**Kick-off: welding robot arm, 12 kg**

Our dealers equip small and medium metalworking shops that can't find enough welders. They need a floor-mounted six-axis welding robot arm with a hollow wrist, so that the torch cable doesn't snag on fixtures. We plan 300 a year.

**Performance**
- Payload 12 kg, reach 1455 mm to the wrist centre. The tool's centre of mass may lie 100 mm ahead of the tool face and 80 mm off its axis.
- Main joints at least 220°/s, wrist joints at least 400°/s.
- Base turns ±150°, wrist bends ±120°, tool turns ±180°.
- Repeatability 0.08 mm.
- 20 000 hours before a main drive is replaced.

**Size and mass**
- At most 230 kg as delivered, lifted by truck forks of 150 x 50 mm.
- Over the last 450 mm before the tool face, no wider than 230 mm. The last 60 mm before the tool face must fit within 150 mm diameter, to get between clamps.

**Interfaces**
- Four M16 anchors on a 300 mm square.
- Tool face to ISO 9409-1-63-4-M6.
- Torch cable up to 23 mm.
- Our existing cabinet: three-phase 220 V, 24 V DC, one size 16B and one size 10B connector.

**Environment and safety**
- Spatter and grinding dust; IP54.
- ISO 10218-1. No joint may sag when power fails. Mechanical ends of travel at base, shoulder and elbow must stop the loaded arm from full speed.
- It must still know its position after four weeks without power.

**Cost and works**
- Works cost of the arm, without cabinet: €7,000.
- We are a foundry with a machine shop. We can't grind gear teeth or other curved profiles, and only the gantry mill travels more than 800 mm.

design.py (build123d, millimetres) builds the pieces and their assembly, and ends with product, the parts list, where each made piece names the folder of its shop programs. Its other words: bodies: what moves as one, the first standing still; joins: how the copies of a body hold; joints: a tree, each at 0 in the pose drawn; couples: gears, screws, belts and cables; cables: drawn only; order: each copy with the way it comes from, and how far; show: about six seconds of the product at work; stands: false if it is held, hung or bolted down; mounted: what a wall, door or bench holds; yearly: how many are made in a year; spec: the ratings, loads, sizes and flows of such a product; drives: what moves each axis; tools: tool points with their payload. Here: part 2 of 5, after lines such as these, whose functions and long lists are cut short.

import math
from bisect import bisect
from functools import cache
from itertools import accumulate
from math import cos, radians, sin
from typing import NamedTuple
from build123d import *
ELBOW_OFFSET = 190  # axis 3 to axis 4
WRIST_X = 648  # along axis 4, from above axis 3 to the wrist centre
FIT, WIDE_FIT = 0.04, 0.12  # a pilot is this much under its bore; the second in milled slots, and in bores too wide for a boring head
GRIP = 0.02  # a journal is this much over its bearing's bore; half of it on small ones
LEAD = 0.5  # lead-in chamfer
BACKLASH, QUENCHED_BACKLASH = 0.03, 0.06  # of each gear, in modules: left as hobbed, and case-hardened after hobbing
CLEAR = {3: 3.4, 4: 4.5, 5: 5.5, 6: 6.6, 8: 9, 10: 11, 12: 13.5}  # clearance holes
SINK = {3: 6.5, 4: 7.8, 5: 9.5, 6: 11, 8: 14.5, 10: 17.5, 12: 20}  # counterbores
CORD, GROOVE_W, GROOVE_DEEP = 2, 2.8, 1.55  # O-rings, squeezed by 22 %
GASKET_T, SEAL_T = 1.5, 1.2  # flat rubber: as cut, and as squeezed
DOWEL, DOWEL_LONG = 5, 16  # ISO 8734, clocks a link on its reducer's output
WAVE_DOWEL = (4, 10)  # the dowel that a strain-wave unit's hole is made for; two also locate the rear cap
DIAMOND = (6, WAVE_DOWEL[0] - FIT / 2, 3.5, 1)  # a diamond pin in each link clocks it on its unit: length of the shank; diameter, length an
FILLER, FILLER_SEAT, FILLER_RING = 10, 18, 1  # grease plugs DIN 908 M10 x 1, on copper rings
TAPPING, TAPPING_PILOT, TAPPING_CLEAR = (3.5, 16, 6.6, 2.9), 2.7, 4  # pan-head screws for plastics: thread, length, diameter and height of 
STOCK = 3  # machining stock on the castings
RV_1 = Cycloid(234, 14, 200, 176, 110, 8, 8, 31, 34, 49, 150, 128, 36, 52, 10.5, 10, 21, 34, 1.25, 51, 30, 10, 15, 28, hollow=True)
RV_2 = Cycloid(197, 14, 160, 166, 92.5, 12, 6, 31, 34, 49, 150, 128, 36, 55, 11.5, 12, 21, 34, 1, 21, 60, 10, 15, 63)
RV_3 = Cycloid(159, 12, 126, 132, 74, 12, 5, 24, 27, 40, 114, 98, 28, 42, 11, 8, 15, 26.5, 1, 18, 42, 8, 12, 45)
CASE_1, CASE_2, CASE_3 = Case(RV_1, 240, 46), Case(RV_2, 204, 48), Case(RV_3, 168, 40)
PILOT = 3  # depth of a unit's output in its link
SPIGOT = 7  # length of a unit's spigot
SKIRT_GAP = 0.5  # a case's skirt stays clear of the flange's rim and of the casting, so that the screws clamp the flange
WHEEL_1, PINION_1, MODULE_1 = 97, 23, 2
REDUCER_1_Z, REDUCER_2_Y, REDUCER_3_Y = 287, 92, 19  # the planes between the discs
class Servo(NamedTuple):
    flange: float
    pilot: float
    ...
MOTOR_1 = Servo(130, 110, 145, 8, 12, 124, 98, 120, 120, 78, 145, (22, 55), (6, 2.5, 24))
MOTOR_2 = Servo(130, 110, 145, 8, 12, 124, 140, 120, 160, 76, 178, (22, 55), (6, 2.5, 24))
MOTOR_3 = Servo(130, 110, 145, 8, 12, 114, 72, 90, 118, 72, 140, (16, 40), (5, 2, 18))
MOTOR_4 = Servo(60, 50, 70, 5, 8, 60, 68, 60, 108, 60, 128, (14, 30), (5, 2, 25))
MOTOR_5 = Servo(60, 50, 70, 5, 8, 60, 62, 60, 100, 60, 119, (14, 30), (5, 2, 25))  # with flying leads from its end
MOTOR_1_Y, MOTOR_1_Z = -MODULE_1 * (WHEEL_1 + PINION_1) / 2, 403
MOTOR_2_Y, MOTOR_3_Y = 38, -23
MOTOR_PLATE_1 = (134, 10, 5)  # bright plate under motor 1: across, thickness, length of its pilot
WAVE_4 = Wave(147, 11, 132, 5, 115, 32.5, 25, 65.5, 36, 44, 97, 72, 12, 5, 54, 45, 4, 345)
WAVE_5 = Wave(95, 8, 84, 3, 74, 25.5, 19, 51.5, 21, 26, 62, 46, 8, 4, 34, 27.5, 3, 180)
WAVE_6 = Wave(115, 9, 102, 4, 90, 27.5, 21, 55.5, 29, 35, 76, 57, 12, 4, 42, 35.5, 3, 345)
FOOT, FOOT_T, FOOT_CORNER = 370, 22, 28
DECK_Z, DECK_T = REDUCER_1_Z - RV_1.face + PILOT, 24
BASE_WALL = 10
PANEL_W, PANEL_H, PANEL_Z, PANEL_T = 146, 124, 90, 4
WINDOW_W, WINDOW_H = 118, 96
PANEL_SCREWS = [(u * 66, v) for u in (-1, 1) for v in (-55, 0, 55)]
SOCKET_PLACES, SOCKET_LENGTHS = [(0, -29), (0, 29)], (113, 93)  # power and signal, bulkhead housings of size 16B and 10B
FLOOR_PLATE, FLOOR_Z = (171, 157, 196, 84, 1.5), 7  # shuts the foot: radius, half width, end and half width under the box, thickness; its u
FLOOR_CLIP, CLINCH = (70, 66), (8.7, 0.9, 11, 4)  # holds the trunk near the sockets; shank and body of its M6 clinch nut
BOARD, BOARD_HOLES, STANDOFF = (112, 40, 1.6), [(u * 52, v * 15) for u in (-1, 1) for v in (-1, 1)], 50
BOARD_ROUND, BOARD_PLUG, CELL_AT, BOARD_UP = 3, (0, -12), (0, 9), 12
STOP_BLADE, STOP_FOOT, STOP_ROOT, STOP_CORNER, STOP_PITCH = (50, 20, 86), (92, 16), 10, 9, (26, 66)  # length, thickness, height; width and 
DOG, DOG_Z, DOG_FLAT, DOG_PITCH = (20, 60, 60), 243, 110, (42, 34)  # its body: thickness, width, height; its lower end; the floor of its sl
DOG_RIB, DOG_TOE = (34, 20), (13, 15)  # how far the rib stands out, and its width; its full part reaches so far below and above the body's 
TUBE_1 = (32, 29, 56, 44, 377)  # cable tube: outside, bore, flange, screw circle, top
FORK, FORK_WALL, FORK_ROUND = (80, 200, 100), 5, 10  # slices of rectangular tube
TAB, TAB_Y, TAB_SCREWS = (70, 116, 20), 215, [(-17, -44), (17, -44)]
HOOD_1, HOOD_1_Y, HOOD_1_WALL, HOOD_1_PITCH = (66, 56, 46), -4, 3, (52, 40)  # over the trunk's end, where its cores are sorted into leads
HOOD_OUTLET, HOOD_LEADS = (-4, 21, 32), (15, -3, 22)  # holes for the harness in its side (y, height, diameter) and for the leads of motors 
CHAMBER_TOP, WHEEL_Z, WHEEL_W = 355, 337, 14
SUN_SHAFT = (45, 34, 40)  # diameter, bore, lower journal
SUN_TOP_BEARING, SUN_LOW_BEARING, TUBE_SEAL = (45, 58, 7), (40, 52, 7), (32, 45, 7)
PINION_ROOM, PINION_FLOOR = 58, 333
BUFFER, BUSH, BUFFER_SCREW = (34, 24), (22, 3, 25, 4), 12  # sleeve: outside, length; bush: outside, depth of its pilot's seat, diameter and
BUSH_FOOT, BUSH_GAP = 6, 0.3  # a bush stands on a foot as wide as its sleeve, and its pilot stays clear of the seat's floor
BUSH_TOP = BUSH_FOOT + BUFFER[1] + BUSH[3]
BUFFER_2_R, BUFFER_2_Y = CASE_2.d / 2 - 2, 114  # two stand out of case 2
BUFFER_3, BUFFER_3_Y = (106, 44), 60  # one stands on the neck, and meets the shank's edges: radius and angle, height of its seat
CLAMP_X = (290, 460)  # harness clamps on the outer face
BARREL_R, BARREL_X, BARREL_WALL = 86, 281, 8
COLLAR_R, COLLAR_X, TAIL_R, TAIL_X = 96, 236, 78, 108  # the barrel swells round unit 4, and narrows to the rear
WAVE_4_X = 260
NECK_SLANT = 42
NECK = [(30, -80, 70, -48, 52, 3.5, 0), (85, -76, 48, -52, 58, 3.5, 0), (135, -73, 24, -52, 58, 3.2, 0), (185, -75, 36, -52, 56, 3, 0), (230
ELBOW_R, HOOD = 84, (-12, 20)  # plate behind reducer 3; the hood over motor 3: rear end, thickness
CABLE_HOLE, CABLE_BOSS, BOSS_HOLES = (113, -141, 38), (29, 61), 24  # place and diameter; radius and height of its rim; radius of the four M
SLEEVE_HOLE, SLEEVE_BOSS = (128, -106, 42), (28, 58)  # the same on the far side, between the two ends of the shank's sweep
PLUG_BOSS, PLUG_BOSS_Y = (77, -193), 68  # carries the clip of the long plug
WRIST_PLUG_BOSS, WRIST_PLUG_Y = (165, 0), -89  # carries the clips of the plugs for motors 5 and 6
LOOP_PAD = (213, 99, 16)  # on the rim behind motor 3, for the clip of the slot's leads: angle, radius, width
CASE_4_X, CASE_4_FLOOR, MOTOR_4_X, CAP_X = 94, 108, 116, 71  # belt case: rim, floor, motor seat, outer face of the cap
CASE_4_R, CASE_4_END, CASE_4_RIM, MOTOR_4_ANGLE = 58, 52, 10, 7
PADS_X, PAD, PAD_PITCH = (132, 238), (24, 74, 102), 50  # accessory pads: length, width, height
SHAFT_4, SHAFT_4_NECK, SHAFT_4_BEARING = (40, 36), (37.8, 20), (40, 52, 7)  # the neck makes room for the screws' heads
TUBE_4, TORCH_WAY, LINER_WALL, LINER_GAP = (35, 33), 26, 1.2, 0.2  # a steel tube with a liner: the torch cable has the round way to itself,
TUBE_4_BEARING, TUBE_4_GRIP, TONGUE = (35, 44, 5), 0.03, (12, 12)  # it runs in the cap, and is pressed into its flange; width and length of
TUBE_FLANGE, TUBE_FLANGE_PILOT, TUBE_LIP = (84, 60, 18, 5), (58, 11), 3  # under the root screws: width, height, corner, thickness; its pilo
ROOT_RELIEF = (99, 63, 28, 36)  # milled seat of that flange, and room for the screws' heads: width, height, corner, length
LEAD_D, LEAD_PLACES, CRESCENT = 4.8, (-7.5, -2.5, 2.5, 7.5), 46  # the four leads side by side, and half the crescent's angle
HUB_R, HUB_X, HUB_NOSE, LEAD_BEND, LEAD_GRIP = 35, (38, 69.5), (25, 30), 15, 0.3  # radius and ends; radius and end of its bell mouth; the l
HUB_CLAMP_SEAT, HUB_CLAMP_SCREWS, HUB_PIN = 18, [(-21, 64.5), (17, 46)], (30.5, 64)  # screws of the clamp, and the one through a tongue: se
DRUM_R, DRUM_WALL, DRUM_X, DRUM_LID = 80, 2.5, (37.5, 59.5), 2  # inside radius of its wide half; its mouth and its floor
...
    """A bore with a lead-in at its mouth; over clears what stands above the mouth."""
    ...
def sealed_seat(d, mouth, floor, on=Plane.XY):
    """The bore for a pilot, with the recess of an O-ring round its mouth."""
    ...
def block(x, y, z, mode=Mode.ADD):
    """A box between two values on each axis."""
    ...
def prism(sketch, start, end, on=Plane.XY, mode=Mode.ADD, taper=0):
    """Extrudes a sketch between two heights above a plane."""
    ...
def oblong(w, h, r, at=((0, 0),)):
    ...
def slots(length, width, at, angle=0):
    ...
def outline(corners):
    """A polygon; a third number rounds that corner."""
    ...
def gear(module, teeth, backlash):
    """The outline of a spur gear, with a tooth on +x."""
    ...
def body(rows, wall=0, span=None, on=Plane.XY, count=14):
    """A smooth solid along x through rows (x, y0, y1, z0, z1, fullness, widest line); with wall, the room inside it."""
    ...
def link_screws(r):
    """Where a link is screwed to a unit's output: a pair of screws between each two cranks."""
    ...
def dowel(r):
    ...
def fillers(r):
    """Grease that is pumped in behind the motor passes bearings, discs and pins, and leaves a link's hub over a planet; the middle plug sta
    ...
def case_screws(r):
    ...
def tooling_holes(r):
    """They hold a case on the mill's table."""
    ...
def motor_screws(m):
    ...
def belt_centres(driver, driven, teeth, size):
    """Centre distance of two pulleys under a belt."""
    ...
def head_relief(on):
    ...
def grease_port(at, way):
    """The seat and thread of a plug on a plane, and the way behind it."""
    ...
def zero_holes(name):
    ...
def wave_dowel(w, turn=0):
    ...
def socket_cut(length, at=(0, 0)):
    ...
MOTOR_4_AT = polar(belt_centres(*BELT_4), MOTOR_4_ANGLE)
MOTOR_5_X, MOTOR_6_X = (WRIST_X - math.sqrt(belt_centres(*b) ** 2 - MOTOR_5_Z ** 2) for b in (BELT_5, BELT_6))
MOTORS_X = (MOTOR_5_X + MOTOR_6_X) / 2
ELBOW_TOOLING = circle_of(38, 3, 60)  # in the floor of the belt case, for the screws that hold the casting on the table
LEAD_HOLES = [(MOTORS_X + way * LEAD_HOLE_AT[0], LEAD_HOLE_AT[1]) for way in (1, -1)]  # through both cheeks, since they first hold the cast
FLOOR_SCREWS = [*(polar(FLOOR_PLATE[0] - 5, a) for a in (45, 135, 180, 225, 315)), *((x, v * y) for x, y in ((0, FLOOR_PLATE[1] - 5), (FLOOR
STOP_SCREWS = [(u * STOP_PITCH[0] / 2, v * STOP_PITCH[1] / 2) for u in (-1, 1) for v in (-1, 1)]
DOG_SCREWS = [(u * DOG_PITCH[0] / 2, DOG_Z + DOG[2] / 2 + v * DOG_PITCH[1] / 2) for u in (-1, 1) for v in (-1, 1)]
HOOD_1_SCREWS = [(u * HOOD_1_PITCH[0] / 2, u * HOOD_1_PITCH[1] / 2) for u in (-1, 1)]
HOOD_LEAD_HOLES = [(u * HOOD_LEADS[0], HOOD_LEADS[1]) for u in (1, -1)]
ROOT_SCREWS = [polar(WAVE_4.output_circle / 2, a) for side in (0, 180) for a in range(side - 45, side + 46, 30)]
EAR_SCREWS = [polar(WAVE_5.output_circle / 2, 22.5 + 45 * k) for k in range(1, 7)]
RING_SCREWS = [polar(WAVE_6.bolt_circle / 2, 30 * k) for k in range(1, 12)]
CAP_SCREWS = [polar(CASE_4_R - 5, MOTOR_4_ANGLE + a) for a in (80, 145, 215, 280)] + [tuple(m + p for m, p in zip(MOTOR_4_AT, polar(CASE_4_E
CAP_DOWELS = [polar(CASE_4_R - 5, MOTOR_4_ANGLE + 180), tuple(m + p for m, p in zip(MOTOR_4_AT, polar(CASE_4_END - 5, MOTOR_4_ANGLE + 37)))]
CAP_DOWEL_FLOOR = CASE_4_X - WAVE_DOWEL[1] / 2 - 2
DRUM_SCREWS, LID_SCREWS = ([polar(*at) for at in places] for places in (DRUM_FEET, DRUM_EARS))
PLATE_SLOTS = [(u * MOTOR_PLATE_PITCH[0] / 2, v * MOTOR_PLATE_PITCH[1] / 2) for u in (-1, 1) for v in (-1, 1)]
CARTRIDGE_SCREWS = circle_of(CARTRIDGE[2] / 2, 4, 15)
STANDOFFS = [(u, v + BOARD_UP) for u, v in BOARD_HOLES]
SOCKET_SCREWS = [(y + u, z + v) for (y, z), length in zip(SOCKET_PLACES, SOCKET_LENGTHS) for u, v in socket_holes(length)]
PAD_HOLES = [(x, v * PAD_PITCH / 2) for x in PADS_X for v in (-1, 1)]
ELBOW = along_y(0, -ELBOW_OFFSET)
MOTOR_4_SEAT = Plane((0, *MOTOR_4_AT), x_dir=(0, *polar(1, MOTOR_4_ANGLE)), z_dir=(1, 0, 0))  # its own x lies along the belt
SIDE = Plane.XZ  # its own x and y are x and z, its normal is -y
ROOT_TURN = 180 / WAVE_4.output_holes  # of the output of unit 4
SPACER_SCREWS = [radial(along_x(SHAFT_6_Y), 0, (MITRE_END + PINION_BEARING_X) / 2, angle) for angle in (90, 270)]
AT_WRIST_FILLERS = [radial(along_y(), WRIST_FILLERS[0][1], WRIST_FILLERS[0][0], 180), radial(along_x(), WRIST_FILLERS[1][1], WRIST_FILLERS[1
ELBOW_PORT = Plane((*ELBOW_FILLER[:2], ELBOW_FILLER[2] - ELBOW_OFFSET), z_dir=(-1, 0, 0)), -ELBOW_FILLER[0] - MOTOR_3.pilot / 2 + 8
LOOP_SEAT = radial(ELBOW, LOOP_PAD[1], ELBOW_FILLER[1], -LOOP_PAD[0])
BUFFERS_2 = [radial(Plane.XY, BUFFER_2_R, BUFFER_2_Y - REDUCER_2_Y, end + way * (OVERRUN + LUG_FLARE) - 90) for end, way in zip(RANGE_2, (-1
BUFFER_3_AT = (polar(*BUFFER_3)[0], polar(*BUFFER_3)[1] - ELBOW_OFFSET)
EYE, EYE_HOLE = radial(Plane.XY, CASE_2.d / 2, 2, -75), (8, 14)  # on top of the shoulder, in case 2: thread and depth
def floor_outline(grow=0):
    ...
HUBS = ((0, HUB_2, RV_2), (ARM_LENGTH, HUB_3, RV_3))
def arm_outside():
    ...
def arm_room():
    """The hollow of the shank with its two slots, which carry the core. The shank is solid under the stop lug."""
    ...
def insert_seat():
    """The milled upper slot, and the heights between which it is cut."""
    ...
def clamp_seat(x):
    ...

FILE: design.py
def make_lower_arm():
    with BuildPart() as p:
        add(arm_outside())
        add(arm_room(), mode=CUT)
        prism(*insert_seat(), CUT)
        for x, (r, inner, outer), size in HUBS:
            hub = along_y(x)
            holes(2 * r + 6, inner - 10, inner, hub)
            seat(size.output, inner, inner + PILOT, hub)
            holes(CLEAR[size.link_screw], inner, outer, hub, link_screws(size))
            holes(SINK[size.link_screw], inner + PILOT + 20, outer + 10, hub, link_screws(size))
            holes(DOWEL, inner, inner + PILOT + DOWEL_LONG / 2 + 2, hub, dowel(size))
            for u, v in fillers(size):
                head_relief(along_y(x + u, -v).offset(inner + PILOT))
            holes(FILLER, inner, outer, hub, fillers(size))
            holes(FILLER_SEAT, outer - 4, outer, hub, fillers(size))
        for x in CLAMP_X:
            holes(40, clamp_seat(x), clamp_seat(x) + 5, along_y(x))
            holes(6, clamp_seat(x), clamp_seat(x) - 20, along_y(x))
        zero_holes("Lower arm")
    return p.part


# ---------------------------------------------------------------- Elbow housing
NECK_PLANE = Plane((0, 0, -ELBOW_OFFSET), x_dir=(cos(radians(NECK_SLANT)), 0, sin(radians(NECK_SLANT))), z_dir=(0, -1, 0))
SEAT_3_Y = RV_3.seat - REDUCER_3_Y


def belt_case(inset):
    """The belt case of axis 4, seen along that axis."""
    big, small, apart = CASE_4_R - inset, CASE_4_END - inset, belt_centres(*BELT_4)
    a, end = math.degrees(math.acos((big - small) / apart)), Vector(*MOTOR_4_AT)
    near = [Vector(*polar(big, MOTOR_4_ANGLE + t)) for t in (a, 180, -a)]
    far = [end + Vector(*polar(small, MOTOR_4_ANGLE + t)) for t in (-a, 0, a)]
    with BuildSketch(mode=Mode.PRIVATE) as s:
        with BuildLine():
            ThreePointArc(*near)
            Line(near[2], far[0])
            ThreePointArc(*far)
            Line(far[2], near[0])
        make_face()
    return s.sketch


def neck(wall=0, span=None):
    return body([(s, c0, c1, -y1, -y0, n, mid) for s, c0, c1, y0, y1, n, mid in NECK], wall, span, NECK_PLANE, 10)


@cache
def elbow_outside():
    seat_y, pocket = -MOTOR_3_Y + STOCK, MOTOR_3.flange + 8
    with BuildPart() as p:
        add(neck())
        spin([(0, SEAT_3_Y - STOCK), (ELBOW_R, SEAT_3_Y - STOCK), (ELBOW_R - 1, seat_y), (0, seat_y)], ELBOW)
        prism(outline([(HOOD[0], -pocket / 2 + 2, 3), (90, -pocket / 2 + 2), (90, -pocket / 2 - HOOD[1]), (HOOD[0], -pocket / 2 - HOOD[1], 5)]), SEAT_3_Y - STOCK, 54, ELBOW, taper=1.5)
        prism(oblong(pocket + 60, pocket + 60, 14, [(-30, 30)]), seat_y, 70, ELBOW, CUT, -1.5)  # room for motor 3
        spin([(0, SEAT_3_Y - STOCK), (CASE_3.d / 2 - 2, SEAT_3_Y - STOCK), (CASE_3.d / 2, -70), (0, -70)], ELBOW, CUT)  # room for case 3
        spin([(0, TAIL_X - 2), (TAIL_R, TAIL_X, 8), (BARREL_R - 2, 160, 200), (BARREL_R, COLLAR_X - 14, 16), (COLLAR_R, COLLAR_X, 14), (COLLAR_R, BARREL_X + STOCK), (0, BARREL_X + STOCK)], along_x())
        spin([(0, 0), (CABLE_BOSS[0] + 1, 0), (CABLE_BOSS[0] - 1, CABLE_BOSS[1], 1.5), (0, CABLE_BOSS[1])], along_y(*CABLE_HOLE[:2]))
        spin([(0, 0), (SLEEVE_BOSS[0] + 1, 0), (SLEEVE_BOSS[0] - 1, -SLEEVE_BOSS[1], 1.5), (0, -SLEEVE_BOSS[1])], along_y(*SLEEVE_HOLE[:2]))
        spin([(0, 0), (BUFFER[0] / 2 + 2.5, 0), (BUFFER[0] / 2 + 0.5, -BUFFER_3_Y - 2), (0, -BUFFER_3_Y - 2)], along_y(*BUFFER_3_AT))
        spin([(0, 10), (8, 10), (7, PLUG_BOSS_Y + 2), (0, PLUG_BOSS_Y + 2)], along_y(*PLUG_BOSS))
        spin([(0, 10 - BARREL_R), (10, 10 - BARREL_R), (9, WRIST_PLUG_Y - 2), (0, WRIST_PLUG_Y - 2)], along_y(*WRIST_PLUG_BOSS))
        prism(oblong(LOOP_PAD[1] - ELBOW_R + 10, LOOP_PAD[2] + 4, 2, [((LOOP_PAD[1] + ELBOW_R - 6) / 2, 0)]).rotate(Axis.Z, -LOOP_PAD[0]), SEAT_3_Y, seat_y, ELBOW)
        prism(belt_case(0), CASE_4_X - STOCK, MOTOR_4_X + 2, along_x())
        prism(oblong(PAD[0] + 4, PAD[1] + 4, 9, [(x, 0) for x in PADS_X]), BARREL_R - 18, PAD[2] + 2, taper=3)
    return p.part


@cache
def elbow_room():
    bore = WAVE_4.body / 2 - STOCK
    with BuildPart() as p:
        spin([(0, CASE_4_FLOOR - 5), (21, CASE_4_FLOOR - 5), (21, 120), (TAIL_R - BARREL_WALL + 1, 120, 6), (BARREL_R - BARREL_WALL - 2, WAVE_4_X - 18, 6), (bore, WAVE_4_X - 18), (bore, WAVE_4_X + STOCK),
              (WAVE_4.d / 2 - 2, WAVE_4_X + STOCK), (WAVE_4.d / 2 - 2, BARREL_X + STOCK + 1), (0, BARREL_X + STOCK + 1)], along_x())
        prism(belt_case(CASE_4_RIM + 2), CASE_4_X - STOCK - 1, CASE_4_FLOOR - 2, along_x())
        add(neck(BARREL_WALL, (105, 235)))
        rounds(CABLE_HOLE[2], 0, 70, along_y(*CABLE_HOLE[:2]))
        rounds(SLEEVE_HOLE[2], -70, 0, along_y(*SLEEVE_HOLE[:2]))
        rounds(MOTOR_3.pilot - 2 * STOCK, -5, 35, ELBOW)
        spin([(0, -BUFFER_3_Y), (BUFFER_SCREW + 1, -BUFFER_3_Y), (BUFFER_SCREW, 37 - BUFFER_3_Y, 4), (0, 37 - BUFFER_3_Y)], along_y(*BUFFER_3_AT), CUT)  # boss round the screw of the stop
    return p.part


def motor_3_seat():
    return oblong(MOTOR_3.flange + 64, MOTOR_3.flange + 64, 14, [(-30, 30)])


def motor_4_opening():
    """The motor slides in it to tension the belt."""
    return slots(MOTOR_4.pilot + 4.2, MOTOR_4.pilot + 0.2, [(0, 0)])


def motor_4_slots(width):
    return slots(width + 4, width, motor_screws(MOTOR_4))


def buffer_seat(at, deep):
    holes(BUFFER[0] + 2, 0, 4, at)
    holes(BUSH[0], 0, -BUSH[1], at)
    holes(BUFFER_SCREW, 0, -deep, at)


def make_elbow_housing():
    axis = along_x()
    with BuildPart() as p:
        add(elbow_outside())
        add(elbow_room(), mode=CUT)
        holes(CASE_3.d + 2, -70, SEAT_3_Y, ELBOW)
        seat(RV_3.spigot, SEAT_3_Y, SEAT_3_Y + SPIGOT + 0.5, ELBOW)
        holes(RV_3.screw, SEAT_3_Y, SEAT_3_Y + 14, ELBOW, case_screws(RV_3))
        prism(motor_3_seat(), -MOTOR_3_Y, -MOTOR_3_Y + STOCK + 1, ELBOW, CUT)
        sealed_seat(MOTOR_3.pilot, -MOTOR_3_Y, SEAT_3_Y, ELBOW)
        holes(MOTOR_3.screw, -MOTOR_3_Y, SEAT_3_Y, ELBOW, motor_screws(MOTOR_3))
        holes(20, PLUG_BOSS_Y, PLUG_BOSS_Y + 3, along_y(*PLUG_BOSS))
        holes(6, PLUG_BOSS_Y, PLUG_BOSS_Y - 14, along_y(*PLUG_BOSS))
        holes(22, WRIST_PLUG_Y, WRIST_PLUG_Y - 2, along_y(*WRIST_PLUG_BOSS))
        holes(6, WRIST_PLUG_Y, WRIST_PLUG_Y + 12, along_y(*WRIST_PLUG_BOSS))
        holes(2 * LOOP_PAD[2], 0, 3, LOOP_SEAT)
        holes(6, 0, -14, LOOP_SEAT)
        grease_port(*ELBOW_PORT)
        holes(2 * COLLAR_R + 4, BARREL_X, BARREL_X + 10, axis)
        holes(WAVE_4.d + 2, WAVE_4_X, BARREL_X, axis)
        seat(WAVE_4.body, WAVE_4_X, WAVE_4_X - 19, axis)
        holes(WAVE_4.screw, WAVE_4_X, WAVE_4_X - 14, axis, circle_of(WAVE_4.bolt_circle / 2, 12))
        prism(belt_case(-2), CASE_4_X - 10, CASE_4_X, axis, CUT)
        prism(belt_case(CASE_4_RIM), CASE_4_X, CASE_4_FLOOR, axis, CUT)
        holes(SHAFT_4_BEARING[1] + FIT / 2, CASE_4_FLOOR, 121, axis)  # the bearing floats in it
        block((MOTOR_4_X, MOTOR_4_X + 4), (COLLAR_R, FOOT), (-COLLAR_R, COLLAR_R), CUT)
        prism(motor_4_opening(), CASE_4_FLOOR, MOTOR_4_X, MOTOR_4_SEAT, CUT)
        prism(motor_4_slots(CLEAR[5]), CASE_4_FLOOR, MOTOR_4_X, MOTOR_4_SEAT, CUT)
        prism(motor_4_slots(SINK[5]), CASE_4_FLOOR, CASE_4_FLOOR + HEAD_SINK_4, MOTOR_4_SEAT, CUT)
        holes(4, CASE_4_X, CASE_4_X + 13, axis, CAP_SCREWS)
        holes(WAVE_DOWEL[0], CASE_4_X, CASE_4_X + WAVE_DOWEL[1] / 2, axis, CAP_DOWELS)
        for at in ELBOW_TOOLING:
            head_relief(along_x(*at).offset(CASE_4_FLOOR))
        holes(CLEAR[6], CASE_4_FLOOR, 121, axis, ELBOW_TOOLING)
        block((CASE_4_X, BARREL_X), (-PAD[1], PAD[1]), (PAD[2], PAD[2] + 5), CUT)
        holes(8, PAD[2], PAD[2] - 19, at=PAD_HOLES)
        holes(3, CABLE_BOSS[1], CABLE_BOSS[1] - 8, along_y(*CABLE_HOLE[:2]), circle_of(BOSS_HOLES, 4))
        buffer_seat(Plane(along_y(*BUFFER_3_AT).offset(-BUFFER_3_Y).origin, z_dir=(0, -1, 0)), 29)
        zero_holes("Elbow housing")
    return p.part

# ---------------------------------------------------------------- Forearm
def side_outline(grow=0):
    """The arched side of the forearm, and of its covers."""
    tip, knee, hollow = Vector(WRIST_X, 0), Vector(SIDE_KNEE, SIDE_TOP), Vector(BELLY[0], SIDE_LOW - BELLY[1])
    upper = tip + (knee - tip).normalized().rotate(Axis.Z, -math.degrees(math.acos(TIP_R / (knee - tip).length))) * TIP_R
    apart = (tip - hollow).length
    down = (hollow - tip).normalized().rotate(Axis.Z, math.degrees(math.acos((TIP_R + BELLY[1]) / apart)))
    lower, bend = tip + down * TIP_R, hollow - down * BELLY[1]
    with BuildSketch(mode=Mode.PRIVATE) as s:
        with BuildLine():
            Polyline((BELLY[0], SIDE_LOW), (SIDE_ROOT, SIDE_LOW), (SIDE_ROOT, SIDE_TOP), knee, upper)
            ThreePointArc(upper, (WRIST_X + TIP_R, 0), lower)
            Line(lower, bend)
            RadiusArc(bend, (BELLY[0], SIDE_LOW), -BELLY[1])
        make_face()
        fillet(s.vertices().sort_by_distance(knee)[0], 90)
        fillet(s.vertices().group_by(Axis.X)[0], RIM + 5)
        if grow:
            offset(amount=grow)
    return s.sketch


@cache
def forearm_outside():
    face, draft, (x, z, r, end) = SIDE_Y + 2, 1.1, BELLY_BOSS
    with BuildPart() as p:
        for side in (-1, 1):
            prism(side_outline(SIDE_Y * math.tan(radians(draft))), 0, side * face, SIDE, taper=draft)
            spin([(0, 0), (r + 2, 0), (r, side * end, 4), (0, side * end)], along_y(x, z))
        spin([(0, ROOT_X - STOCK), (COLLAR_R - 1, ROOT_X - STOCK), (COLLAR_R - 1, ROOT_X + ROOT_T, 16), (GUSSET[1] + 10, GUSSET[0] - 48, 160), (GUSSET[1], GUSSET[0]), (0, GUSSET[0] + 2)], along_x())
        block((0, 2 * WRIST_X), (-face, face), (-FOOT, FOOT), Mode.INTERSECT)
    return p.part


@cache
def forearm_gap():
    """The room between the cheeks, and the trough that leads the tool cable to it."""
    half, crown = TROUGH
    with BuildPart() as p:
        prism(outline([(-half, -COLLAR_R - 4), (half, -COLLAR_R - 4), (half, crown, 18), (-half, crown, 18)]), ROOT_FACE + STOCK, BRIDGE_X + 60, along_x())
        prism(outline([(BRIDGE_X + 6, -GAP_Y, 56), (WRIST_X + 90, -GAP_Y), (WRIST_X + 90, GAP_Y), (BRIDGE_X + 6, GAP_Y, 56)]), -BARREL_R - 10, SIDE_TOP + 15)
        prism(outline([(ROOT_FACE + STOCK, -69), (GUSSET[0] - 9, SIDE_LOW - 2), (GUSSET[0] + 9, SIDE_LOW - 2), (GUSSET[0] + 9, -COLLAR_R - 4), (ROOT_FACE + STOCK, -COLLAR_R - 4)]), -half - 5, half + 5, SIDE)  # blunts the gussets
        spin([(0, BOSS_5_Y + STOCK), (BOSS_5_R, BOSS_5_Y + STOCK, 2), (BOSS_5_R, -GAP_Y - 1), (0, -GAP_Y - 1)], along_y(WRIST_X), CUT)  # boss of unit 5
    return p.part


@cache
def forearm_rooms():
    """A belt room in each side, and the motor room between them; each motor has a window at both its ends."""
    end, window = BRIDGE_X + 9, (MOTOR_5.flange + 8, MOTOR_5.flange + 4)
    with BuildPart() as p:
        for side in (-1, 1):
            prism(side_outline(-RIM), side * (SIDE_Y + 3), side * FLOOR_Y, SIDE)
            with BuildSketch(mode=Mode.PRIVATE) as deep:
                add(side_outline(-RIM))
                add(outline([(0, -99), (end, -99), (end, 199), (0, 199)]), mode=Mode.INTERSECT)
            prism(deep.sketch, side * FLOOR_Y, side * (SEAT_Y + 2), SIDE)
        prism(oblong(MOTOR_5_X - MOTOR_6_X, window[1], 5, [(MOTORS_X, MOTOR_5_Z)]), -SEAT_Y + 12, SEAT_Y - 12, SIDE)
        prism(oblong(*window, 5, [(x, MOTOR_5_Z) for x in (MOTOR_5_X, MOTOR_6_X)]), -FLOOR_Y, FLOOR_Y, SIDE)
        spin([(0, BOSS_5_Y + STOCK + 1), (WAVE_5.body / 2 - 2, BOSS_5_Y + STOCK + 1), (WAVE_5.body / 2 - 2, WAVE_5_Y + WAVE_5.flange - 2), (WAVE_5.d / 2 - 2, WAVE_5_Y + WAVE_5.flange - 2), (WAVE_5.d / 2 - 2, -SIDE_Y), (0, -SIDE_Y)], along_y(WRIST_X))
    return p.part


def plate_seat(x):
    return oblong(MOTOR_PLATE[0] + 6, MOTOR_PLATE[1] + 2, 5.5, [(x, MOTOR_5_Z)])


def make_forearm():
    axis, wrist = along_x(), along_y(WRIST_X)
    with BuildPart() as p:
        add(forearm_outside())
        add(forearm_gap(), mode=CUT)
        add(forearm_rooms(), mode=CUT)
        holes(2 * COLLAR_R + 4, ROOT_X - 10, ROOT_X, axis)
        seat(WAVE_4.output, ROOT_X, WAVE_4_X + WAVE_4.face, axis)
        holes(TUBE_FLANGE_PILOT[0], ROOT_X, ROOT_FACE, axis)
        prism(oblong(*ROOT_RELIEF[:3]), ROOT_FACE, ROOT_FACE + ROOT_RELIEF[3], axis, CUT)
        holes(CLEAR[5], ROOT_X, ROOT_FACE, axis, ROOT_SCREWS)
        holes(WAVE_DOWEL[0], ROOT_X, WAVE_4_X + WAVE_4.face + DIAMOND[0], axis, wave_dowel(WAVE_4, ROOT_TURN))
        for x, side in ((MOTOR_5_X, 1), (MOTOR_6_X, -1)):
            block((0, 2 * WRIST_X), (-side * SIDE_Y, -side * COLLAR_R), (-FOOT, FOOT), CUT)
            holes(4, side * SIDE_Y, side * (SIDE_Y - 12), SIDE, COVER_SCREWS)
            prism(plate_seat(x), side * SEAT_Y, side * (SEAT_Y + 3), SIDE, CUT)
            holes(5, side * SEAT_Y, side * (SEAT_Y - 12), SIDE, [(x + u, MOTOR_5_Z + v) for u, v in PLATE_SLOTS])
            holes(LEAD_HOLE, side * FLOOR_Y, side * (TROUGH[0] - 8), SIDE, LEAD_HOLES)
        holes(WAVE_5.d + 1, -FLOOR_Y, WAVE_5_Y + WAVE_5.flange, wrist)
        seat(WAVE_5.body, WAVE_5_Y + WAVE_5.flange, BOSS_5_Y, wrist)
        holes(2 * BOSS_5_R + 4, BOSS_5_Y, BOSS_5_Y + STOCK, wrist)
        holes(WAVE_5.screw, WAVE_5_Y + WAVE_5.flange, BOSS_5_Y, wrist, circle_of(WAVE_5.bolt_circle / 2, 12))
        holes(CARTRIDGE[1] + 4, CARTRIDGE_Y, FLOOR_Y, wrist)
        seat(CARTRIDGE[0], CARTRIDGE_Y, GAP_Y, wrist)
        holes(4, CARTRIDGE_Y, GAP_Y, wrist, CARTRIDGE_SCREWS)
        zero_holes("Forearm")
    return p.part


def cover(side):
    """A side cover of the forearm; its screws sit in counterbores along its edge."""
    inner, outer = side * (SIDE_Y + SEAL_T), side * (SIDE_Y + SEAL_T + COVER_T)
    with BuildPart() as p:
        prism(side_outline(), inner, outer, SIDE)
        fillet(p.faces().sort_by(Axis.Y)[0 if side > 0 else -1].edges(), 2)
        prism(side_outline(-RIM - 1), inner, outer - side * COVER_SKIN, SIDE, CUT)
        holes(CLEAR[4], inner, outer, SIDE, COVER_SCREWS)
        holes(SINK[4], outer - side * 5, outer, SIDE, COVER_SCREWS)
    return p.part


def make_far_cover():
    return cover(1)


def make_near_cover():
    return cover(-1)


def gasket(outside, inside, places, screw=4):
    with BuildPart() as p:
        prism(outside, 0, GASKET_T)
        prism(inside, 0, GASKET_T, mode=CUT)
        holes(CLEAR[screw], 0, GASKET_T, at=places)
    return p.part


def make_cover_gasket():
    return gasket(side_outline(), side_outline(-RIM - 1), COVER_SCREWS)


def make_cap_gasket():
    return gasket(belt_case(0), belt_case(CASE_4_RIM + 1), CAP_SCREWS + CAP_DOWELS)


def cap_slot():
    near, far = CAP_DOWELS
    return slots(*CAP_SLOT, [far], math.degrees(math.atan2(far[1] - near[1], far[0] - near[0])))


def make_rear_cap():
    axis = along_x()
    with BuildPart() as p:
        prism(belt_case(0), CAP_X, CASE_4_X - SEAL_T, axis)
        fillet(p.faces().sort_by(Axis.X)[0].edges(), 4)
        prism(belt_case(CASE_4_RIM + 1), CAP_X + CAP_WALL, CASE_4_X, axis, CUT)
        seat(TUBE_4_BEARING[1] + FIT / 2, CAP_X + CAP_WALL, CAP_X + CAP_WALL - TUBE_4_BEARING[2], axis)
        holes(TUBE_4_BEARING[1] - 3, CAP_X, CASE_4_X, axis)
        holes(4, CAP_X, CAP_X + CAP_WALL, axis, DRUM_SCREWS)
        holes(WAVE_DOWEL[0] + FIT / 2, CASE_4_X, CAP_DOWEL_FLOOR, axis, CAP_DOWELS[:1])
        prism(cap_slot(), CASE_4_X, CAP_DOWEL_FLOOR, axis, CUT)
        holes(CLEAR[4], CAP_X, CASE_4_X, axis, CAP_SCREWS)
        holes(SINK[4], CAP_X, CASE_4_X - 12, axis, CAP_SCREWS)
    return p.part


# ---------------------------------------------------------------- Wrist housing: its origin is the wrist centre
@cache
def wrist_outside():
    box_r, _, back, _ = GEAR_BOX
    with BuildPart() as p:
        spin([(0, back - 3), (box_r - 1, back - 2, 2), (box_r, RING_BACK - 2), (RING_R - 12, RING_BACK - 0.5), (RING_R, RING_BACK + 6, 6), (RING_R, WAVE_6_X + 1.5), (0, WAVE_6_X + 3)], along_x())
        spin([(0, EAR[1] + 1), (EAR[0], EAR[1], 2), (EAR[0], EAR[2] - 1), (0, EAR[2] - 2)], along_y())
        prism(outline([(0, -EAR[0] + 5), (RING_BACK + 2, -box_r + 3), (RING_BACK + 2, box_r - 3), (0, EAR[0] - 5)]), EAR[1] - 1, EAR[2], along_y())
        prism(outline([(back + 2, -box_r + 3), (RING_BACK + 2, -box_r + 3), (RING_BACK + 2, box_r - 3), (back + 2, box_r - 3)]), EAR[1] - 1, -5, along_y())
        spin([(0, 21), (KNUCKLE_R, 22, 4), (KNUCKLE_R, KNUCKLE_Y - 10), (TRUNNION_SHOULDER, KNUCKLE_Y - 5), (TRUNNION_SHOULDER, KNUCKLE_Y + TRUNNION[2] + 2), (0, KNUCKLE_Y + TRUNNION[2] + 3)], along_y())
        spin([(0, 0), (KNUCKLE_R - 0.5, 0), (KNUCKLE_R - 0.5, 28), (22, 33), (22.5, RING_BACK + 8), (0, RING_BACK + 8)], along_x(SHAFT_6_Y))
        for at in AT_WRIST_FILLERS:
            spin([(0, -7), (9, -7), (8.5, 1.5), (0, 2)], at)
    return p.part


@cache
def wrist_room():
    back = GEAR_BOX[2]
    with BuildPart() as p:
        spin([(0, back - 4), (11, back - 4), (11, GEAR_FLOOR + 2), (GEAR_BOX[1] - 2, GEAR_FLOOR + 2), (GEAR_BOX[1] - 2, RING_BACK + 7), (WAVE_6.body / 2 - 2, RING_BACK + 7), (WAVE_6.body / 2 - 2, FLANGE_X), (0, FLANGE_X)], along_x())
    return p.part


def bell_seat():
    return oblong(BELL[0] + 1, BELL[1] + 20, 8.5)


def make_wrist_housing():
    axis, cross, shaft = along_x(), along_y(), along_x(SHAFT_6_Y)
    with BuildPart() as p:
        add(wrist_outside())
        add(wrist_room(), mode=CUT)
        holes(2 * RING_R + 4, WAVE_6_X, FLANGE_X, axis)
        seat(WAVE_6.body, WAVE_6_X, WAVE_6_X - WAVE_6.depth - WAVE_6_RELIEF, axis)
        holes(2 * GEAR_BOX[1], GEAR_FLOOR, WAVE_6_X, axis)
        holes(WAVE_6.input + 2, GEAR_BOX[3], WAVE_6_X, axis)
        seat(CENTRE_SEAL[1], GEAR_BOX[3], GEAR_BOX[3] - CENTRE_SEAL[2], axis)
        holes(CENTRE_TUBE[0] + 2, GEAR_BOX[2] - 2, GEAR_BOX[3], axis)
        holes(WAVE_6.screw, WAVE_6_X, WAVE_6_X - 13, axis, RING_SCREWS)
        inner, outer, floor = RING_SEAL_R - GROOVE_W / 2, RING_SEAL_R + GROOVE_W / 2, WAVE_6_X + RING_GAP - GROOVE_DEEP
        spin([(inner, floor), (outer, floor), (outer, WAVE_6_X), (inner, WAVE_6_X)], axis, CUT)
        prism(bell_seat(), GEAR_BOX[2] - 4, GEAR_BOX[2], axis, CUT)
        holes(3, GEAR_BOX[2], GEAR_BOX[2] + BELL_HOLE, axis, BELL_SCREWS)
        holes(PINION_6_ROOM, GEAR_FLOOR, WAVE_6_X, shaft)
        seat(WRIST_BEARING[1] + FIT / 2, GEAR_FLOOR, MITRE_BACK, shaft)
        for at in SPACER_SCREWS:
            holes(4, 0, GEAR_BOX[0], at)
        for at in AT_WRIST_FILLERS:
            holes(FILLER_SEAT, 0, 3, at)
            holes(FILLER, 0, -WRIST_FILLER_DEEP, at)
        holes(WRIST_BEARING[1] - 2, 0, GEAR_BOX[3], shaft)
        holes(2 * (BOSS_5_R + BOSS_5_GAP), EAR[2], -RING_R, cross)
        seat(WAVE_5.output, EAR[2], WAVE_5_Y + WAVE_5.face, cross)
        holes(WAVE_5.shaft + 4, EAR[2], WAVE_5_Y + WAVE_5.face + 2, cross)
        holes(CLEAR[4], EAR[2], EAR[1], cross, EAR_SCREWS)
        holes(SINK[4], EAR[1], EAR[1] + 2, cross, EAR_SCREWS)
        holes(WAVE_DOWEL[0], EAR[2], WAVE_5_Y + WAVE_5.face + DIAMOND[0], cross, wave_dowel(WAVE_5))
        spin([(0, KNUCKLE_Y + TRUNNION[2]), (TRUNNION[0] / 2 - LEAD, KNUCKLE_Y + TRUNNION[2]), ((TRUNNION[0] + GRIP / 2) / 2, KNUCKLE_Y + TRUNNION[2] - LEAD), ((TRUNNION[0] + GRIP / 2) / 2, KNUCKLE_Y), (TRUNNION_SHOULDER + 2, KNUCKLE_Y), (TRUNNION_SHOULDER + 2, GAP_Y + 2), (0, GAP_Y + 2)], cross, CUT)
        holes(MITRE_ROOM, SHAFT_6_Y - 12, GAP_Y, cross)
        seat(MITRE_SEAL[1], KNUCKLE_Y + TRUNNION[2], KNUCKLE_Y + TRUNNION[2] - MITRE_SEAL[2], cross)
        zero_holes("Wrist housing")
    return p.part


# ---------------------------------------------------------------- Cases and input gears of axes 1 to 3
def case_profile(c):
    """Half the section of a case: its bore is piloted on the unit's body, its shoulder bears on the flange."""
    r = c.unit
    end, shoulder, bore, rim = SKIRT_GAP - r.seat, r.flange - r.seat, r.body / 2, r.d / 2 + SKIRT_GAP
    return [(bore + LEAD, shoulder), (rim, shoulder), (rim, end), (c.d / 2 - LEAD, end), (c.d / 2, end + LEAD), (c.d / 2, r.front - 1), (c.d / 2 - 1, r.front),
            (bore + LEAD, r.front), (bore, r.front - LEAD), (bore, shoulder + LEAD)]


def dog_slot():
    """In the side of case 1, seen along x; its flanks take the blow."""
    return oblong(DOG[1] + WIDE_FIT, 2 * RV_1.face + 24, 8.5, [(0, 7)])


def case(c, name):
    r = c.unit
    with BuildPart() as p:
        spin(case_profile(c))
        holes(CLEAR[r.screw], -r.seat, r.face, at=case_screws(r))
        holes(SINK[r.screw], c.grip - r.seat, r.face, at=case_screws(r))
        holes(CLEAR[6], -r.seat, r.face, at=tooling_holes(r))
        if c is CASE_1:
            prism(dog_slot(), -DOG_FLAT, -c.d, along_x(), CUT)
            holes(10, -DOG_FLAT, -DOG_FLAT + 20, along_x(), [(y, REDUCER_1_Z - z) for y, z in DOG_SCREWS])
        if c is CASE_2:
            for at in BUFFERS_2:
                buffer_seat(at, BUFFER_2_R - r.body / 2 + 1)
            holes(EYE_HOLE[0], 0, -EYE_HOLE[1], EYE)
        zero_holes(name)
    return p.part


class Pinion(NamedTuple):
    motor: Servo
    module: float
    teeth: int
    width: float
    reach: float  # from the end of the motor's shaft to the end of the teeth
    sleeve: float
    screw: int
    backlash: float


RELIEF = 2
INPUT_1 = Pinion(MOTOR_1, MODULE_1, PINION_1, WHEEL_W + 2, MOTOR_1_Z - MOTOR_1.shaft[1] - WHEEL_Z + 1, 38, 6, BACKLASH)
INPUT_2 = Pinion(MOTOR_2, RV_2.module, RV_2.sun, RV_2.planet_w + 1.5, REDUCER_2_Y + RV_2.back + RV_2.planet_w + 2 - MOTOR_2_Y - MOTOR_2.shaft[1], RV_2.bore - 3, 6, QUENCHED_BACKLASH)
INPUT_3 = Pinion(MOTOR_3, RV_3.module, RV_3.sun, RV_3.planet_w + 1.5, REDUCER_3_Y + RV_3.back + RV_3.planet_w + 2 - MOTOR_3_Y - MOTOR_3.shaft[1], RV_3.bore - 3, 5, QUENCHED_BACKLASH)


def input_profile(g):
    """Half the blank of an input gear: z = 0 is the end of the motor's shaft."""
    bore, mouth, tip, start = g.motor.shaft[0] / 2, -g.motor.key[2] - 4, g.module * (g.teeth / 2 + 1), g.reach - g.width
    root = g.module * (g.teeth / 2 - 1.5)
    neck = [(g.sleeve / 2, 5), (g.sleeve / 2 - 1, 6), (root, 6), (root, start)] if start > 6 else [(g.sleeve / 2, start)]
    relief = bore + g.motor.key[1] + 0.4  # the broach runs out here
    return [(CLEAR[g.screw] / 2, 0), (relief, 0), (relief, -RELIEF), (bore, -RELIEF), (bore, mouth + LEAD), (bore + LEAD, mouth), (g.sleeve / 2 - LEAD, mouth), (g.sleeve / 2, mouth + LEAD), *neck, (tip, start), (tip, g.reach),
            (SINK[g.screw] / 2, g.reach), (SINK[g.screw] / 2, g.reach - g.screw - 0.5), (CLEAR[g.screw] / 2, g.reach - g.screw - 0.5)]


def cut_teeth(module, teeth, start, end, backlash=BACKLASH):
    prism(oblong(module * (teeth + 6), module * (teeth + 6), 1) - gear(module, teeth, backlash), start, end, mode=CUT)


def input_gear(g):
    width, height, length = g.motor.key
    with BuildPart() as p:
        spin(input_profile(g))
        cut_teeth(g.module, g.teeth, g.reach - g.width, g.reach, g.backlash)
        block((0, g.motor.shaft[0] / 2 + height + 0.3), (-width / 2, width / 2), (-length - 4, -RELIEF), CUT)
    return p.part


SUN_Z = REDUCER_1_Z + RV_1.back  # the sun's shaft stands on its lower bearing here
SUN_KEY = (8, 5, 16, 3)  # DIN 6885 low form: width, height, length, depth in the shaft
SUN_KEY_Z = (WHEEL_Z + CHAMBER_TOP + 1) / 2


def sun_profile():
    d, bore, journal = (SUN_SHAFT[0] + GRIP / 2) / 2, SUN_SHAFT[1] / 2, (SUN_SHAFT[2] + GRIP / 2) / 2
    low, top, tip = SUN_Z - SUN_LOW_BEARING[2], CHAMBER_TOP + 1 + SUN_TOP_BEARING[2], RV_1.module * (RV_1.sun / 2 + 1)
    return [(bore, low), (journal - LEAD, low), (journal, low + LEAD), (journal, SUN_Z), (journal + 2, SUN_Z), (journal + 2, SUN_Z + 1), (tip, SUN_Z + 1), (tip, WHEEL_Z), (d, WHEEL_Z), (d, top - LEAD), (d - LEAD, top), (bore, top)]


def make_sun_shaft():
    with BuildPart() as p:
        spin(sun_profile())
        cut_teeth(RV_1.module, RV_1.sun, SUN_Z + 1, WHEEL_Z, QUENCHED_BACKLASH)
        prism(slots(SUN_KEY[2], SUN_KEY[0], [(0, SUN_KEY_Z)], 90), SUN_SHAFT[0] / 2 - SUN_KEY[3], SUN_SHAFT[0], along_x(), CUT)
    return p.part


def wheel_profile():
    bore, tip, top = SUN_SHAFT[0] / 2, MODULE_1 * (WHEEL_1 / 2 + 1), CHAMBER_TOP + 1
    return [(bore + LEAD, WHEEL_Z), (tip, WHEEL_Z), (tip, WHEEL_Z + WHEEL_W), (bore + 8, WHEEL_Z + WHEEL_W), (bore + 8, top - 2), (bore + 2, top - 2), (bore + 2, top), (bore, top), (bore, WHEEL_Z + LEAD)]


def make_centre_wheel():
    with BuildPart() as p:
        spin(wheel_profile())
        cut_teeth(MODULE_1, WHEEL_1, WHEEL_Z, WHEEL_Z + WHEEL_W)
        block((0, SUN_SHAFT[0] / 2 + SUN_KEY[1] - SUN_KEY[3] + 0.3), (-SUN_KEY[0] / 2, SUN_KEY[0] / 2), (WHEEL_Z, CHAMBER_TOP + 1), CUT)
    return p.part


@cache
def make_case_1():
    return case(CASE_1, "Case 1")


def make_case_2():
    return case(CASE_2, "Case 2")


def make_case_3():
    return case(CASE_3, "Case 3")


def make_input_gear_1():
    return input_gear(INPUT_1)


def make_input_gear_2():
    return input_gear(INPUT_2)


def make_input_gear_3():
    return input_gear(INPUT_3)


# ---------------------------------------------------------------- Small pieces of base and turret
TUBE_1_Z = DECK_Z - DECK_T + 2


def tube_1_profile():
    d, bore, flange, top = (TUBE_1[0] - FIT) / 2, TUBE_1[1] / 2, TUBE_1[2] / 2, TUBE_1[4]
    return [(bore + 3, TUBE_1_Z - 4), (flange, TUBE_1_Z - 4), (flange, TUBE_1_Z), (d, TUBE_1_Z), (d, top - 1.5), (d - LEAD, top), (bore + LEAD, top), (bore, top - LEAD), (bore, TUBE_1_Z + 2), (bore + 1, TUBE_1_Z - 2)]


def make_cable_tube_1():
    with BuildPart() as p:
        spin(tube_1_profile())
        holes(CLEAR[4], TUBE_1_Z - 4, TUBE_1_Z, at=circle_of(TUBE_1[3] / 2, 3))
    return p.part


def make_motor_plate_1():
    across, thick, pilot = MOTOR_PLATE_1
    with BuildPart() as p:
        prism(oblong(across, across, 14), 0, thick)
        rounds(PINION_ROOM - WIDE_FIT, 0, -pilot)
        sealed_seat(MOTOR_1.pilot, thick, thick - 6)
        holes(PINION_ROOM - 10, -pilot, thick)
        holes(CLEAR[MOTOR_1.screw], 0, thick, at=motor_screws(MOTOR_1))
    return p.part


def dog_rib():
    """From the side; x = 0 is the floor of the dog's slot, z = 0 the lower end of its body."""
    front, tip = -DOG[0], -DOG[0] - DOG_RIB[0]
    return outline([(front, -DOG_TOE[0]), (front, DOG[2]), (front - 4, DOG[2]), (tip, DOG_TOE[1], 8), (tip, -DOG_TOE[0], 3)])


def make_stop_dog():
    thick, width, height = DOG
    with BuildPart() as p:
        block((-thick, 0), (-width / 2, width / 2), (0, height))
        prism(dog_rib(), -DOG_RIB[1] / 2, DOG_RIB[1] / 2, SIDE)
        holes(CLEAR[10], -thick, 0, along_x(), [(y, z - DOG_Z) for y, z in DOG_SCREWS])
    return p.part


def stop_section():
    half, (foot, thick), top = STOP_BLADE[1] / 2, (STOP_FOOT[0] / 2, STOP_FOOT[1]), STOP_BLADE[2]
    return outline([(-foot, 0), (foot, 0), (foot, thick), (half, thick, STOP_ROOT), (half, top, 2), (-half, top, 2), (-half, thick, STOP_ROOT), (-foot, thick)])


def stop_foot():
    return oblong(STOP_BLADE[0], STOP_FOOT[0], STOP_CORNER)


def make_stop_block():
    length, _, height = STOP_BLADE
    with BuildPart() as p:
        prism(stop_section(), -length / 2, length / 2, along_x())
        prism(stop_foot(), 0, height, mode=Mode.INTERSECT)
        holes(CLEAR[10], 0, height, at=STOP_SCREWS)
    return p.part


def hood_outline():
    return oblong(*HOOD_1[:2], 8)


def hood_room():
    """Two of its corners are left full, for the screws."""
    x, y, full, r = HOOD_1[0] / 2 - HOOD_1_WALL, HOOD_1[1] / 2 - HOOD_1_WALL, 15, 6.5
    return outline([(way * u, way * v, r) for way in (1, -1) for u, v in ((x, -y), (x, y - full), (x - full, y))])


def make_trunk_hood():
    height, (y, z, d) = HOOD_1[2], HOOD_OUTLET
    with BuildPart() as p:
        prism(hood_outline(), 0, height)
        fillet(p.faces().sort_by(Axis.Z)[-1].edges(), 2)
        prism(hood_room(), 0, height - HOOD_1_WALL, mode=CUT)
        holes(CLEAR[4], 0, height, at=HOOD_1_SCREWS)
        holes(HOOD_LEADS[2], 0, height, at=HOOD_LEAD_HOLES)
        holes(d, HOOD_1[0] / 2 - 2 * HOOD_1_WALL - 2, HOOD_1[0], along_x(y, z))
    return p.part


def make_hood_gasket():
    return gasket(hood_outline(), hood_room(), HOOD_1_SCREWS)


def bush_profile():
    """Pilot, foot, shank and collar; the sleeve is pushed on over the collar's cone."""
    d, sunk, collar, thick = BUSH
    bore, shank, foot, end, neck_top = CLEAR[BUFFER_SCREW] / 2, (d - FIT) / 2, BUFFER[0] / 2, BUSH_GAP - sunk, BUSH_TOP - thick
    return [(bore, end), (shank - LEAD, end), (shank, end + LEAD), (shank, 0), (foot, 0), (foot, BUSH_FOOT), (shank, BUSH_FOOT), (shank, neck_top),
            (collar / 2, neck_top), (collar / 2, neck_top + LEAD), (shank - LEAD, BUSH_TOP), (bore, BUSH_TOP)]


def make_stop_bush():
    with BuildPart() as p:
        spin(bush_profile())
    return p.part

def make_fork_tube():
    length, width, height = FORK
    with BuildPart() as p:
        prism(oblong(width, height, FORK_ROUND), -length / 2, length / 2, along_x())
        prism(oblong(width - 2 * FORK_WALL, height - 2 * FORK_WALL, FORK_ROUND - FORK_WALL), -length / 2, length / 2, along_x(), CUT)
    return p.part


def make_fork_tab():
    with BuildPart() as p:
        prism(oblong(*TAB[:2], 5), 0, TAB[2])
        holes(CLEAR[12] + 0.5, 0, TAB[2], at=TAB_SCREWS)
    return p.part


def make_connector_panel():
    with BuildPart() as p:
        prism(oblong(PANEL_W, PANEL_H, 8), 0, PANEL_T)
        for at, length in zip(SOCKET_PLACES, SOCKET_LENGTHS):
            prism(socket_cut(length, at), 0, PANEL_T, mode=CUT)
        holes(CLEAR[5], 0, PANEL_T, at=PANEL_SCREWS)
        holes(CLEAR[3], 0, PANEL_T, at=STANDOFFS)
        holes(4, 0, PANEL_T, at=SOCKET_SCREWS)
    return p.part


def make_floor_plate():
    with BuildPart() as p:
        prism(floor_outline(), 0, FLOOR_PLATE[4])
        holes(CLEAR[4], 0, FLOOR_PLATE[4], at=FLOOR_SCREWS)
        holes(CLINCH[0], 0, FLOOR_PLATE[4], at=[FLOOR_CLIP])
    return p.part


def make_floor_gasket():
    return gasket(floor_outline(), floor_outline(-BASE_WALL - 1), FLOOR_SCREWS)


def make_panel_gasket():
    return gasket(oblong(PANEL_W, PANEL_H, 8), oblong(WINDOW_W, WINDOW_H, 10), PANEL_SCREWS, 5)


def make_battery_board():  # feeds the encoders while the cabinet is off
    with BuildPart() as p:
        prism(oblong(*BOARD[:2], BOARD_ROUND), 0, BOARD[2])
        holes(3.2, 0, BOARD[2], at=BOARD_HOLES)
        holes(2.6, 0, BOARD[2], at=[(CELL_AT[0] + u * 23.25, CELL_AT[1] - u * 6) for u in (-1, 1)])  # pegs of the cell's holder
    return p.part


# ---------------------------------------------------------------- Small pieces of axes 4 to 6; each is built along z
SHAFT_4_END = WAVE_4_X + WAVE_4.tail
TUBE_4_SPAN, SHAFT_4_X = (CAP_X - 1, ROOT_FACE + TUBE_FLANGE[3] - TUBE_LIP), BELT_4_X - HTD_5.face / 2 - CLAMP_HUB[1]
MITRE_BORE, MITRE_HUB, MITRE_PIN, MITRE_PIN_AT = 8, 16, 2.5, 16
BELT_Y = -WAVE_5_Y - WAVE_5.tail + HTD_3.flange + HTD_3.face / 2
SHORT_END = SHORT_BEARINGS_Y[1] + SHORT_BEARING[2]
SHORT_KEY_Y = SHORT_END + 1 + SHORT_KEY[2] / 2
OUTPUT_6_X = WAVE_6_X + WAVE_6.face


def shaft_4_profile():
    d, bore, pilot, neck, flange = (SHAFT_4[0] + GRIP / 2) / 2, SHAFT_4[1] / 2, WAVE_4.input / 2, SHAFT_4_NECK[0] / 2, SHAFT_4_END - 6
    return [(bore, SHAFT_4_X), (d - LEAD, SHAFT_4_X), (d, SHAFT_4_X + LEAD), (d, flange - SHAFT_4_NECK[1]), (neck, flange - SHAFT_4_NECK[1]), (neck, flange), (pilot + 3, flange),
            (pilot + 3, SHAFT_4_END + PILOT), (pilot + LEAD, SHAFT_4_END + PILOT), (pilot, SHAFT_4_END + PILOT - LEAD), (pilot, SHAFT_4_END), (bore, SHAFT_4_END)]


def make_hollow_shaft():
    with BuildPart() as p:
        spin(shaft_4_profile())
        holes(CLEAR[4], SHAFT_4_END - 6, SHAFT_4_END, at=circle_of(WAVE_4.input_circle / 2, 6))
    return p.part


TUBE_4_D = TUBE_4[0] - FIT / 2  # it slides in its bearing
TORCH_DROP = (TUBE_4[1] - TORCH_WAY) / 2  # the torch cable's way lies so far off the axis
LEAD_BED = TORCH_WAY / 2 - TORCH_DROP + LINER_WALL  # the flat of the hub, on which the leads turn aside
LEAD_TURN = (max(LEAD_PLACES) + LEAD_BEND, CAP_X)  # about this point: to the side, and along the axis


def tube_4_profile():
    r, bore, start, end = TUBE_4_D / 2, TUBE_4[1] / 2, TUBE_4_SPAN[0] - TONGUE[1], TUBE_4_SPAN[1]
    return [(bore, start), (r - 0.3, start), (r, start + 1), (r, end - 1), (r - 0.3, end), (bore, end)]


def make_cable_tube_4():
    with BuildPart() as p:
        spin(tube_4_profile())
        for way in (-1, 1):
            block((way * TONGUE[0] / 2, way * TUBE_4[0]), (-TUBE_4[0], TUBE_4[0]), (0, TUBE_4_SPAN[0]), CUT)
        holes(TAPPING[0] + 0.1, 0, TUBE_4[0], along_y(0, HUB_PIN[1]))
    return p.part


def make_tube_flange():  # it is also the washer of the root screws
    (pilot, long), face, bore = TUBE_FLANGE_PILOT, ROOT_FACE + TUBE_FLANGE[3], TUBE_4[1] / 2
    with BuildPart() as p:
        prism(oblong(*TUBE_FLANGE[:3]), ROOT_FACE, face)
        spin([(0, ROOT_FACE - long), ((pilot - FIT) / 2 - LEAD, ROOT_FACE - long), ((pilot - FIT) / 2, ROOT_FACE - long + LEAD), ((pilot - FIT) / 2, ROOT_FACE), (0, ROOT_FACE)])
        seat(TUBE_4_D - TUBE_4_GRIP, ROOT_FACE - long, TUBE_4_SPAN[1])
        spin([(0, TUBE_4_SPAN[1]), (bore, TUBE_4_SPAN[1]), (bore, face, 2), (bore + 3, face), (bore + 3, face + 1), (0, face + 1)], mode=CUT)
        holes(CLEAR[5], ROOT_FACE, face, at=ROOT_SCREWS)
    return p.part


def hub_section():
    """Round but for the leads' bed, whose far edge is rounded to their bend."""
    with BuildSketch(mode=Mode.PRIVATE) as s:
        Circle(HUB_R)
        with Locations((LEAD_BED + HUB_R, 0)):
            Rectangle(2 * HUB_R, 2 * HUB_R, mode=CUT)
        fillet(s.vertices().sort_by_distance((LEAD_BED, -HUB_R, 0))[0], LEAD_BEND - LEAD_D / 2)
    return s.sketch


def crescent():
    """The leads' way. It is open to the tube's wall, so that their plugs pass once the liner is drawn out."""
    with BuildSketch(mode=Mode.PRIVATE) as s:
        Circle(TUBE_4[1] / 2)
        with Locations((-TORCH_DROP, 0)):
            Circle(TORCH_WAY / 2 + LINER_WALL, mode=CUT)
        Polygon((0, 0), polar(2 * TUBE_4[0], -CRESCENT), polar(2 * TUBE_4[0], CRESCENT), align=None, mode=Mode.INTERSECT)
    return s.sketch


def make_lead_hub():  # with the liner of the tube
    (back, front), (nose, mouth), end, way = HUB_X, HUB_NOSE, ROOT_FACE + TUBE_FLANGE[3], TORCH_WAY / 2
    with BuildPart() as p:
        rounds(TUBE_4[1] - 2 * LINER_GAP, front, end)
        block((-HUB_R, -2 * TORCH_DROP - 1), (-HUB_R, HUB_R), (front, end), CUT)  # the tube's own wall shuts the way on this side
        prism(hub_section(), back, front)
        prism(crescent(), back + TONGUE[1], end, mode=CUT)
        rounds(2 * nose, mouth, back)
        spin([(0, mouth - 1), (way + 7.5, mouth - 1), (way + 7.5, mouth), (way, mouth, 7), (way, end), (0, end)], along_z(-TORCH_DROP), CUT)
        with BuildSketch(mode=Mode.PRIVATE) as tongues:
            Circle(TUBE_4[0] / 2 + LINER_GAP)
            Circle(TUBE_4[1] / 2 - LINER_GAP, mode=CUT)
            Rectangle(TONGUE[0] + 2 * LINER_GAP, 2 * HUB_R, mode=Mode.INTERSECT)
        prism(tongues.sketch, TUBE_4_SPAN[0] - TONGUE[1] - LEAD, front, mode=CUT)
        holes(TAPPING_PILOT, HUB_CLAMP_SEAT - TAPPING[1] - 2, HUB_R, along_x(), HUB_CLAMP_SCREWS)
        holes(TAPPING_PILOT, 0, HUB_R, along_y(0, HUB_PIN[1]))
        holes(TAPPING[2] + 1, HUB_PIN[0], HUB_R, along_y(0, HUB_PIN[1]))
    return p.part


def make_lead_clamp():
    (back, front), side, half = HUB_X, LEAD_TURN[0], max(LEAD_PLACES) + LEAD_D / 2 + LINER_GAP
    with BuildPart() as p:
        rounds(2 * HUB_R, back + LEAD, front)
        block((LEAD_BED, HUB_R), (-side - 5, HUB_R - 4), (back, front), Mode.INTERSECT)
        bend = side - half
        prism(outline([(half, back), (half, front + 3), (-half, front + 3), (-half, LEAD_TURN[1] - bend, bend), (-HUB_R, LEAD_TURN[1] - bend), (-HUB_R, back)]), LEAD_BED, LEAD_BED + LEAD_D - LEAD_GRIP, along_x(), CUT)
        holes(TAPPING_CLEAR, LEAD_BED, HUB_R, along_x(), HUB_CLAMP_SCREWS)
        holes(TAPPING[2] + 1, HUB_CLAMP_SEAT, HUB_R, along_x(), HUB_CLAMP_SCREWS)
    return p.part


DRUM_LOW = HUB_R + LEAD_D + 1.2  # inside radius of the drum's narrow half
AT_OUTLET = Rot(0, 0, DRUM_OUTLET) * Pos(DRUM_R - LEAD_D / 2, 0)  # the band leaves along its y


def drum_room(grow=0):
    with BuildSketch(mode=Mode.PRIVATE) as s:
        Circle(DRUM_R + grow)
        Polygon((0, -2 - grow), (2 * DRUM_R, -2 - grow), (2 * DRUM_R, 2 * DRUM_R), (-2 * DRUM_R, 2 * DRUM_R), *(Vector(*polar(r, DRUM_OUTLET)) + Vector(*polar(grow, DRUM_OUTLET + 90)) for r in (2 * DRUM_R, DRUM_LOW / 2)), align=None, mode=Mode.INTERSECT)
        Circle(DRUM_LOW + grow)
    return s.sketch


def drum_outline():
    with BuildSketch(mode=Mode.PRIVATE) as s:
        add(drum_room(DRUM_WALL))
        with Locations(*LID_SCREWS):
            Circle(5)
        add(AT_OUTLET * oblong(DRUM_BUSH[0] + 7, DRUM_BUSH[1] + 6, 2, [(0, DRUM_BUSH[1] / 2 - 3)]))
    return s.sketch
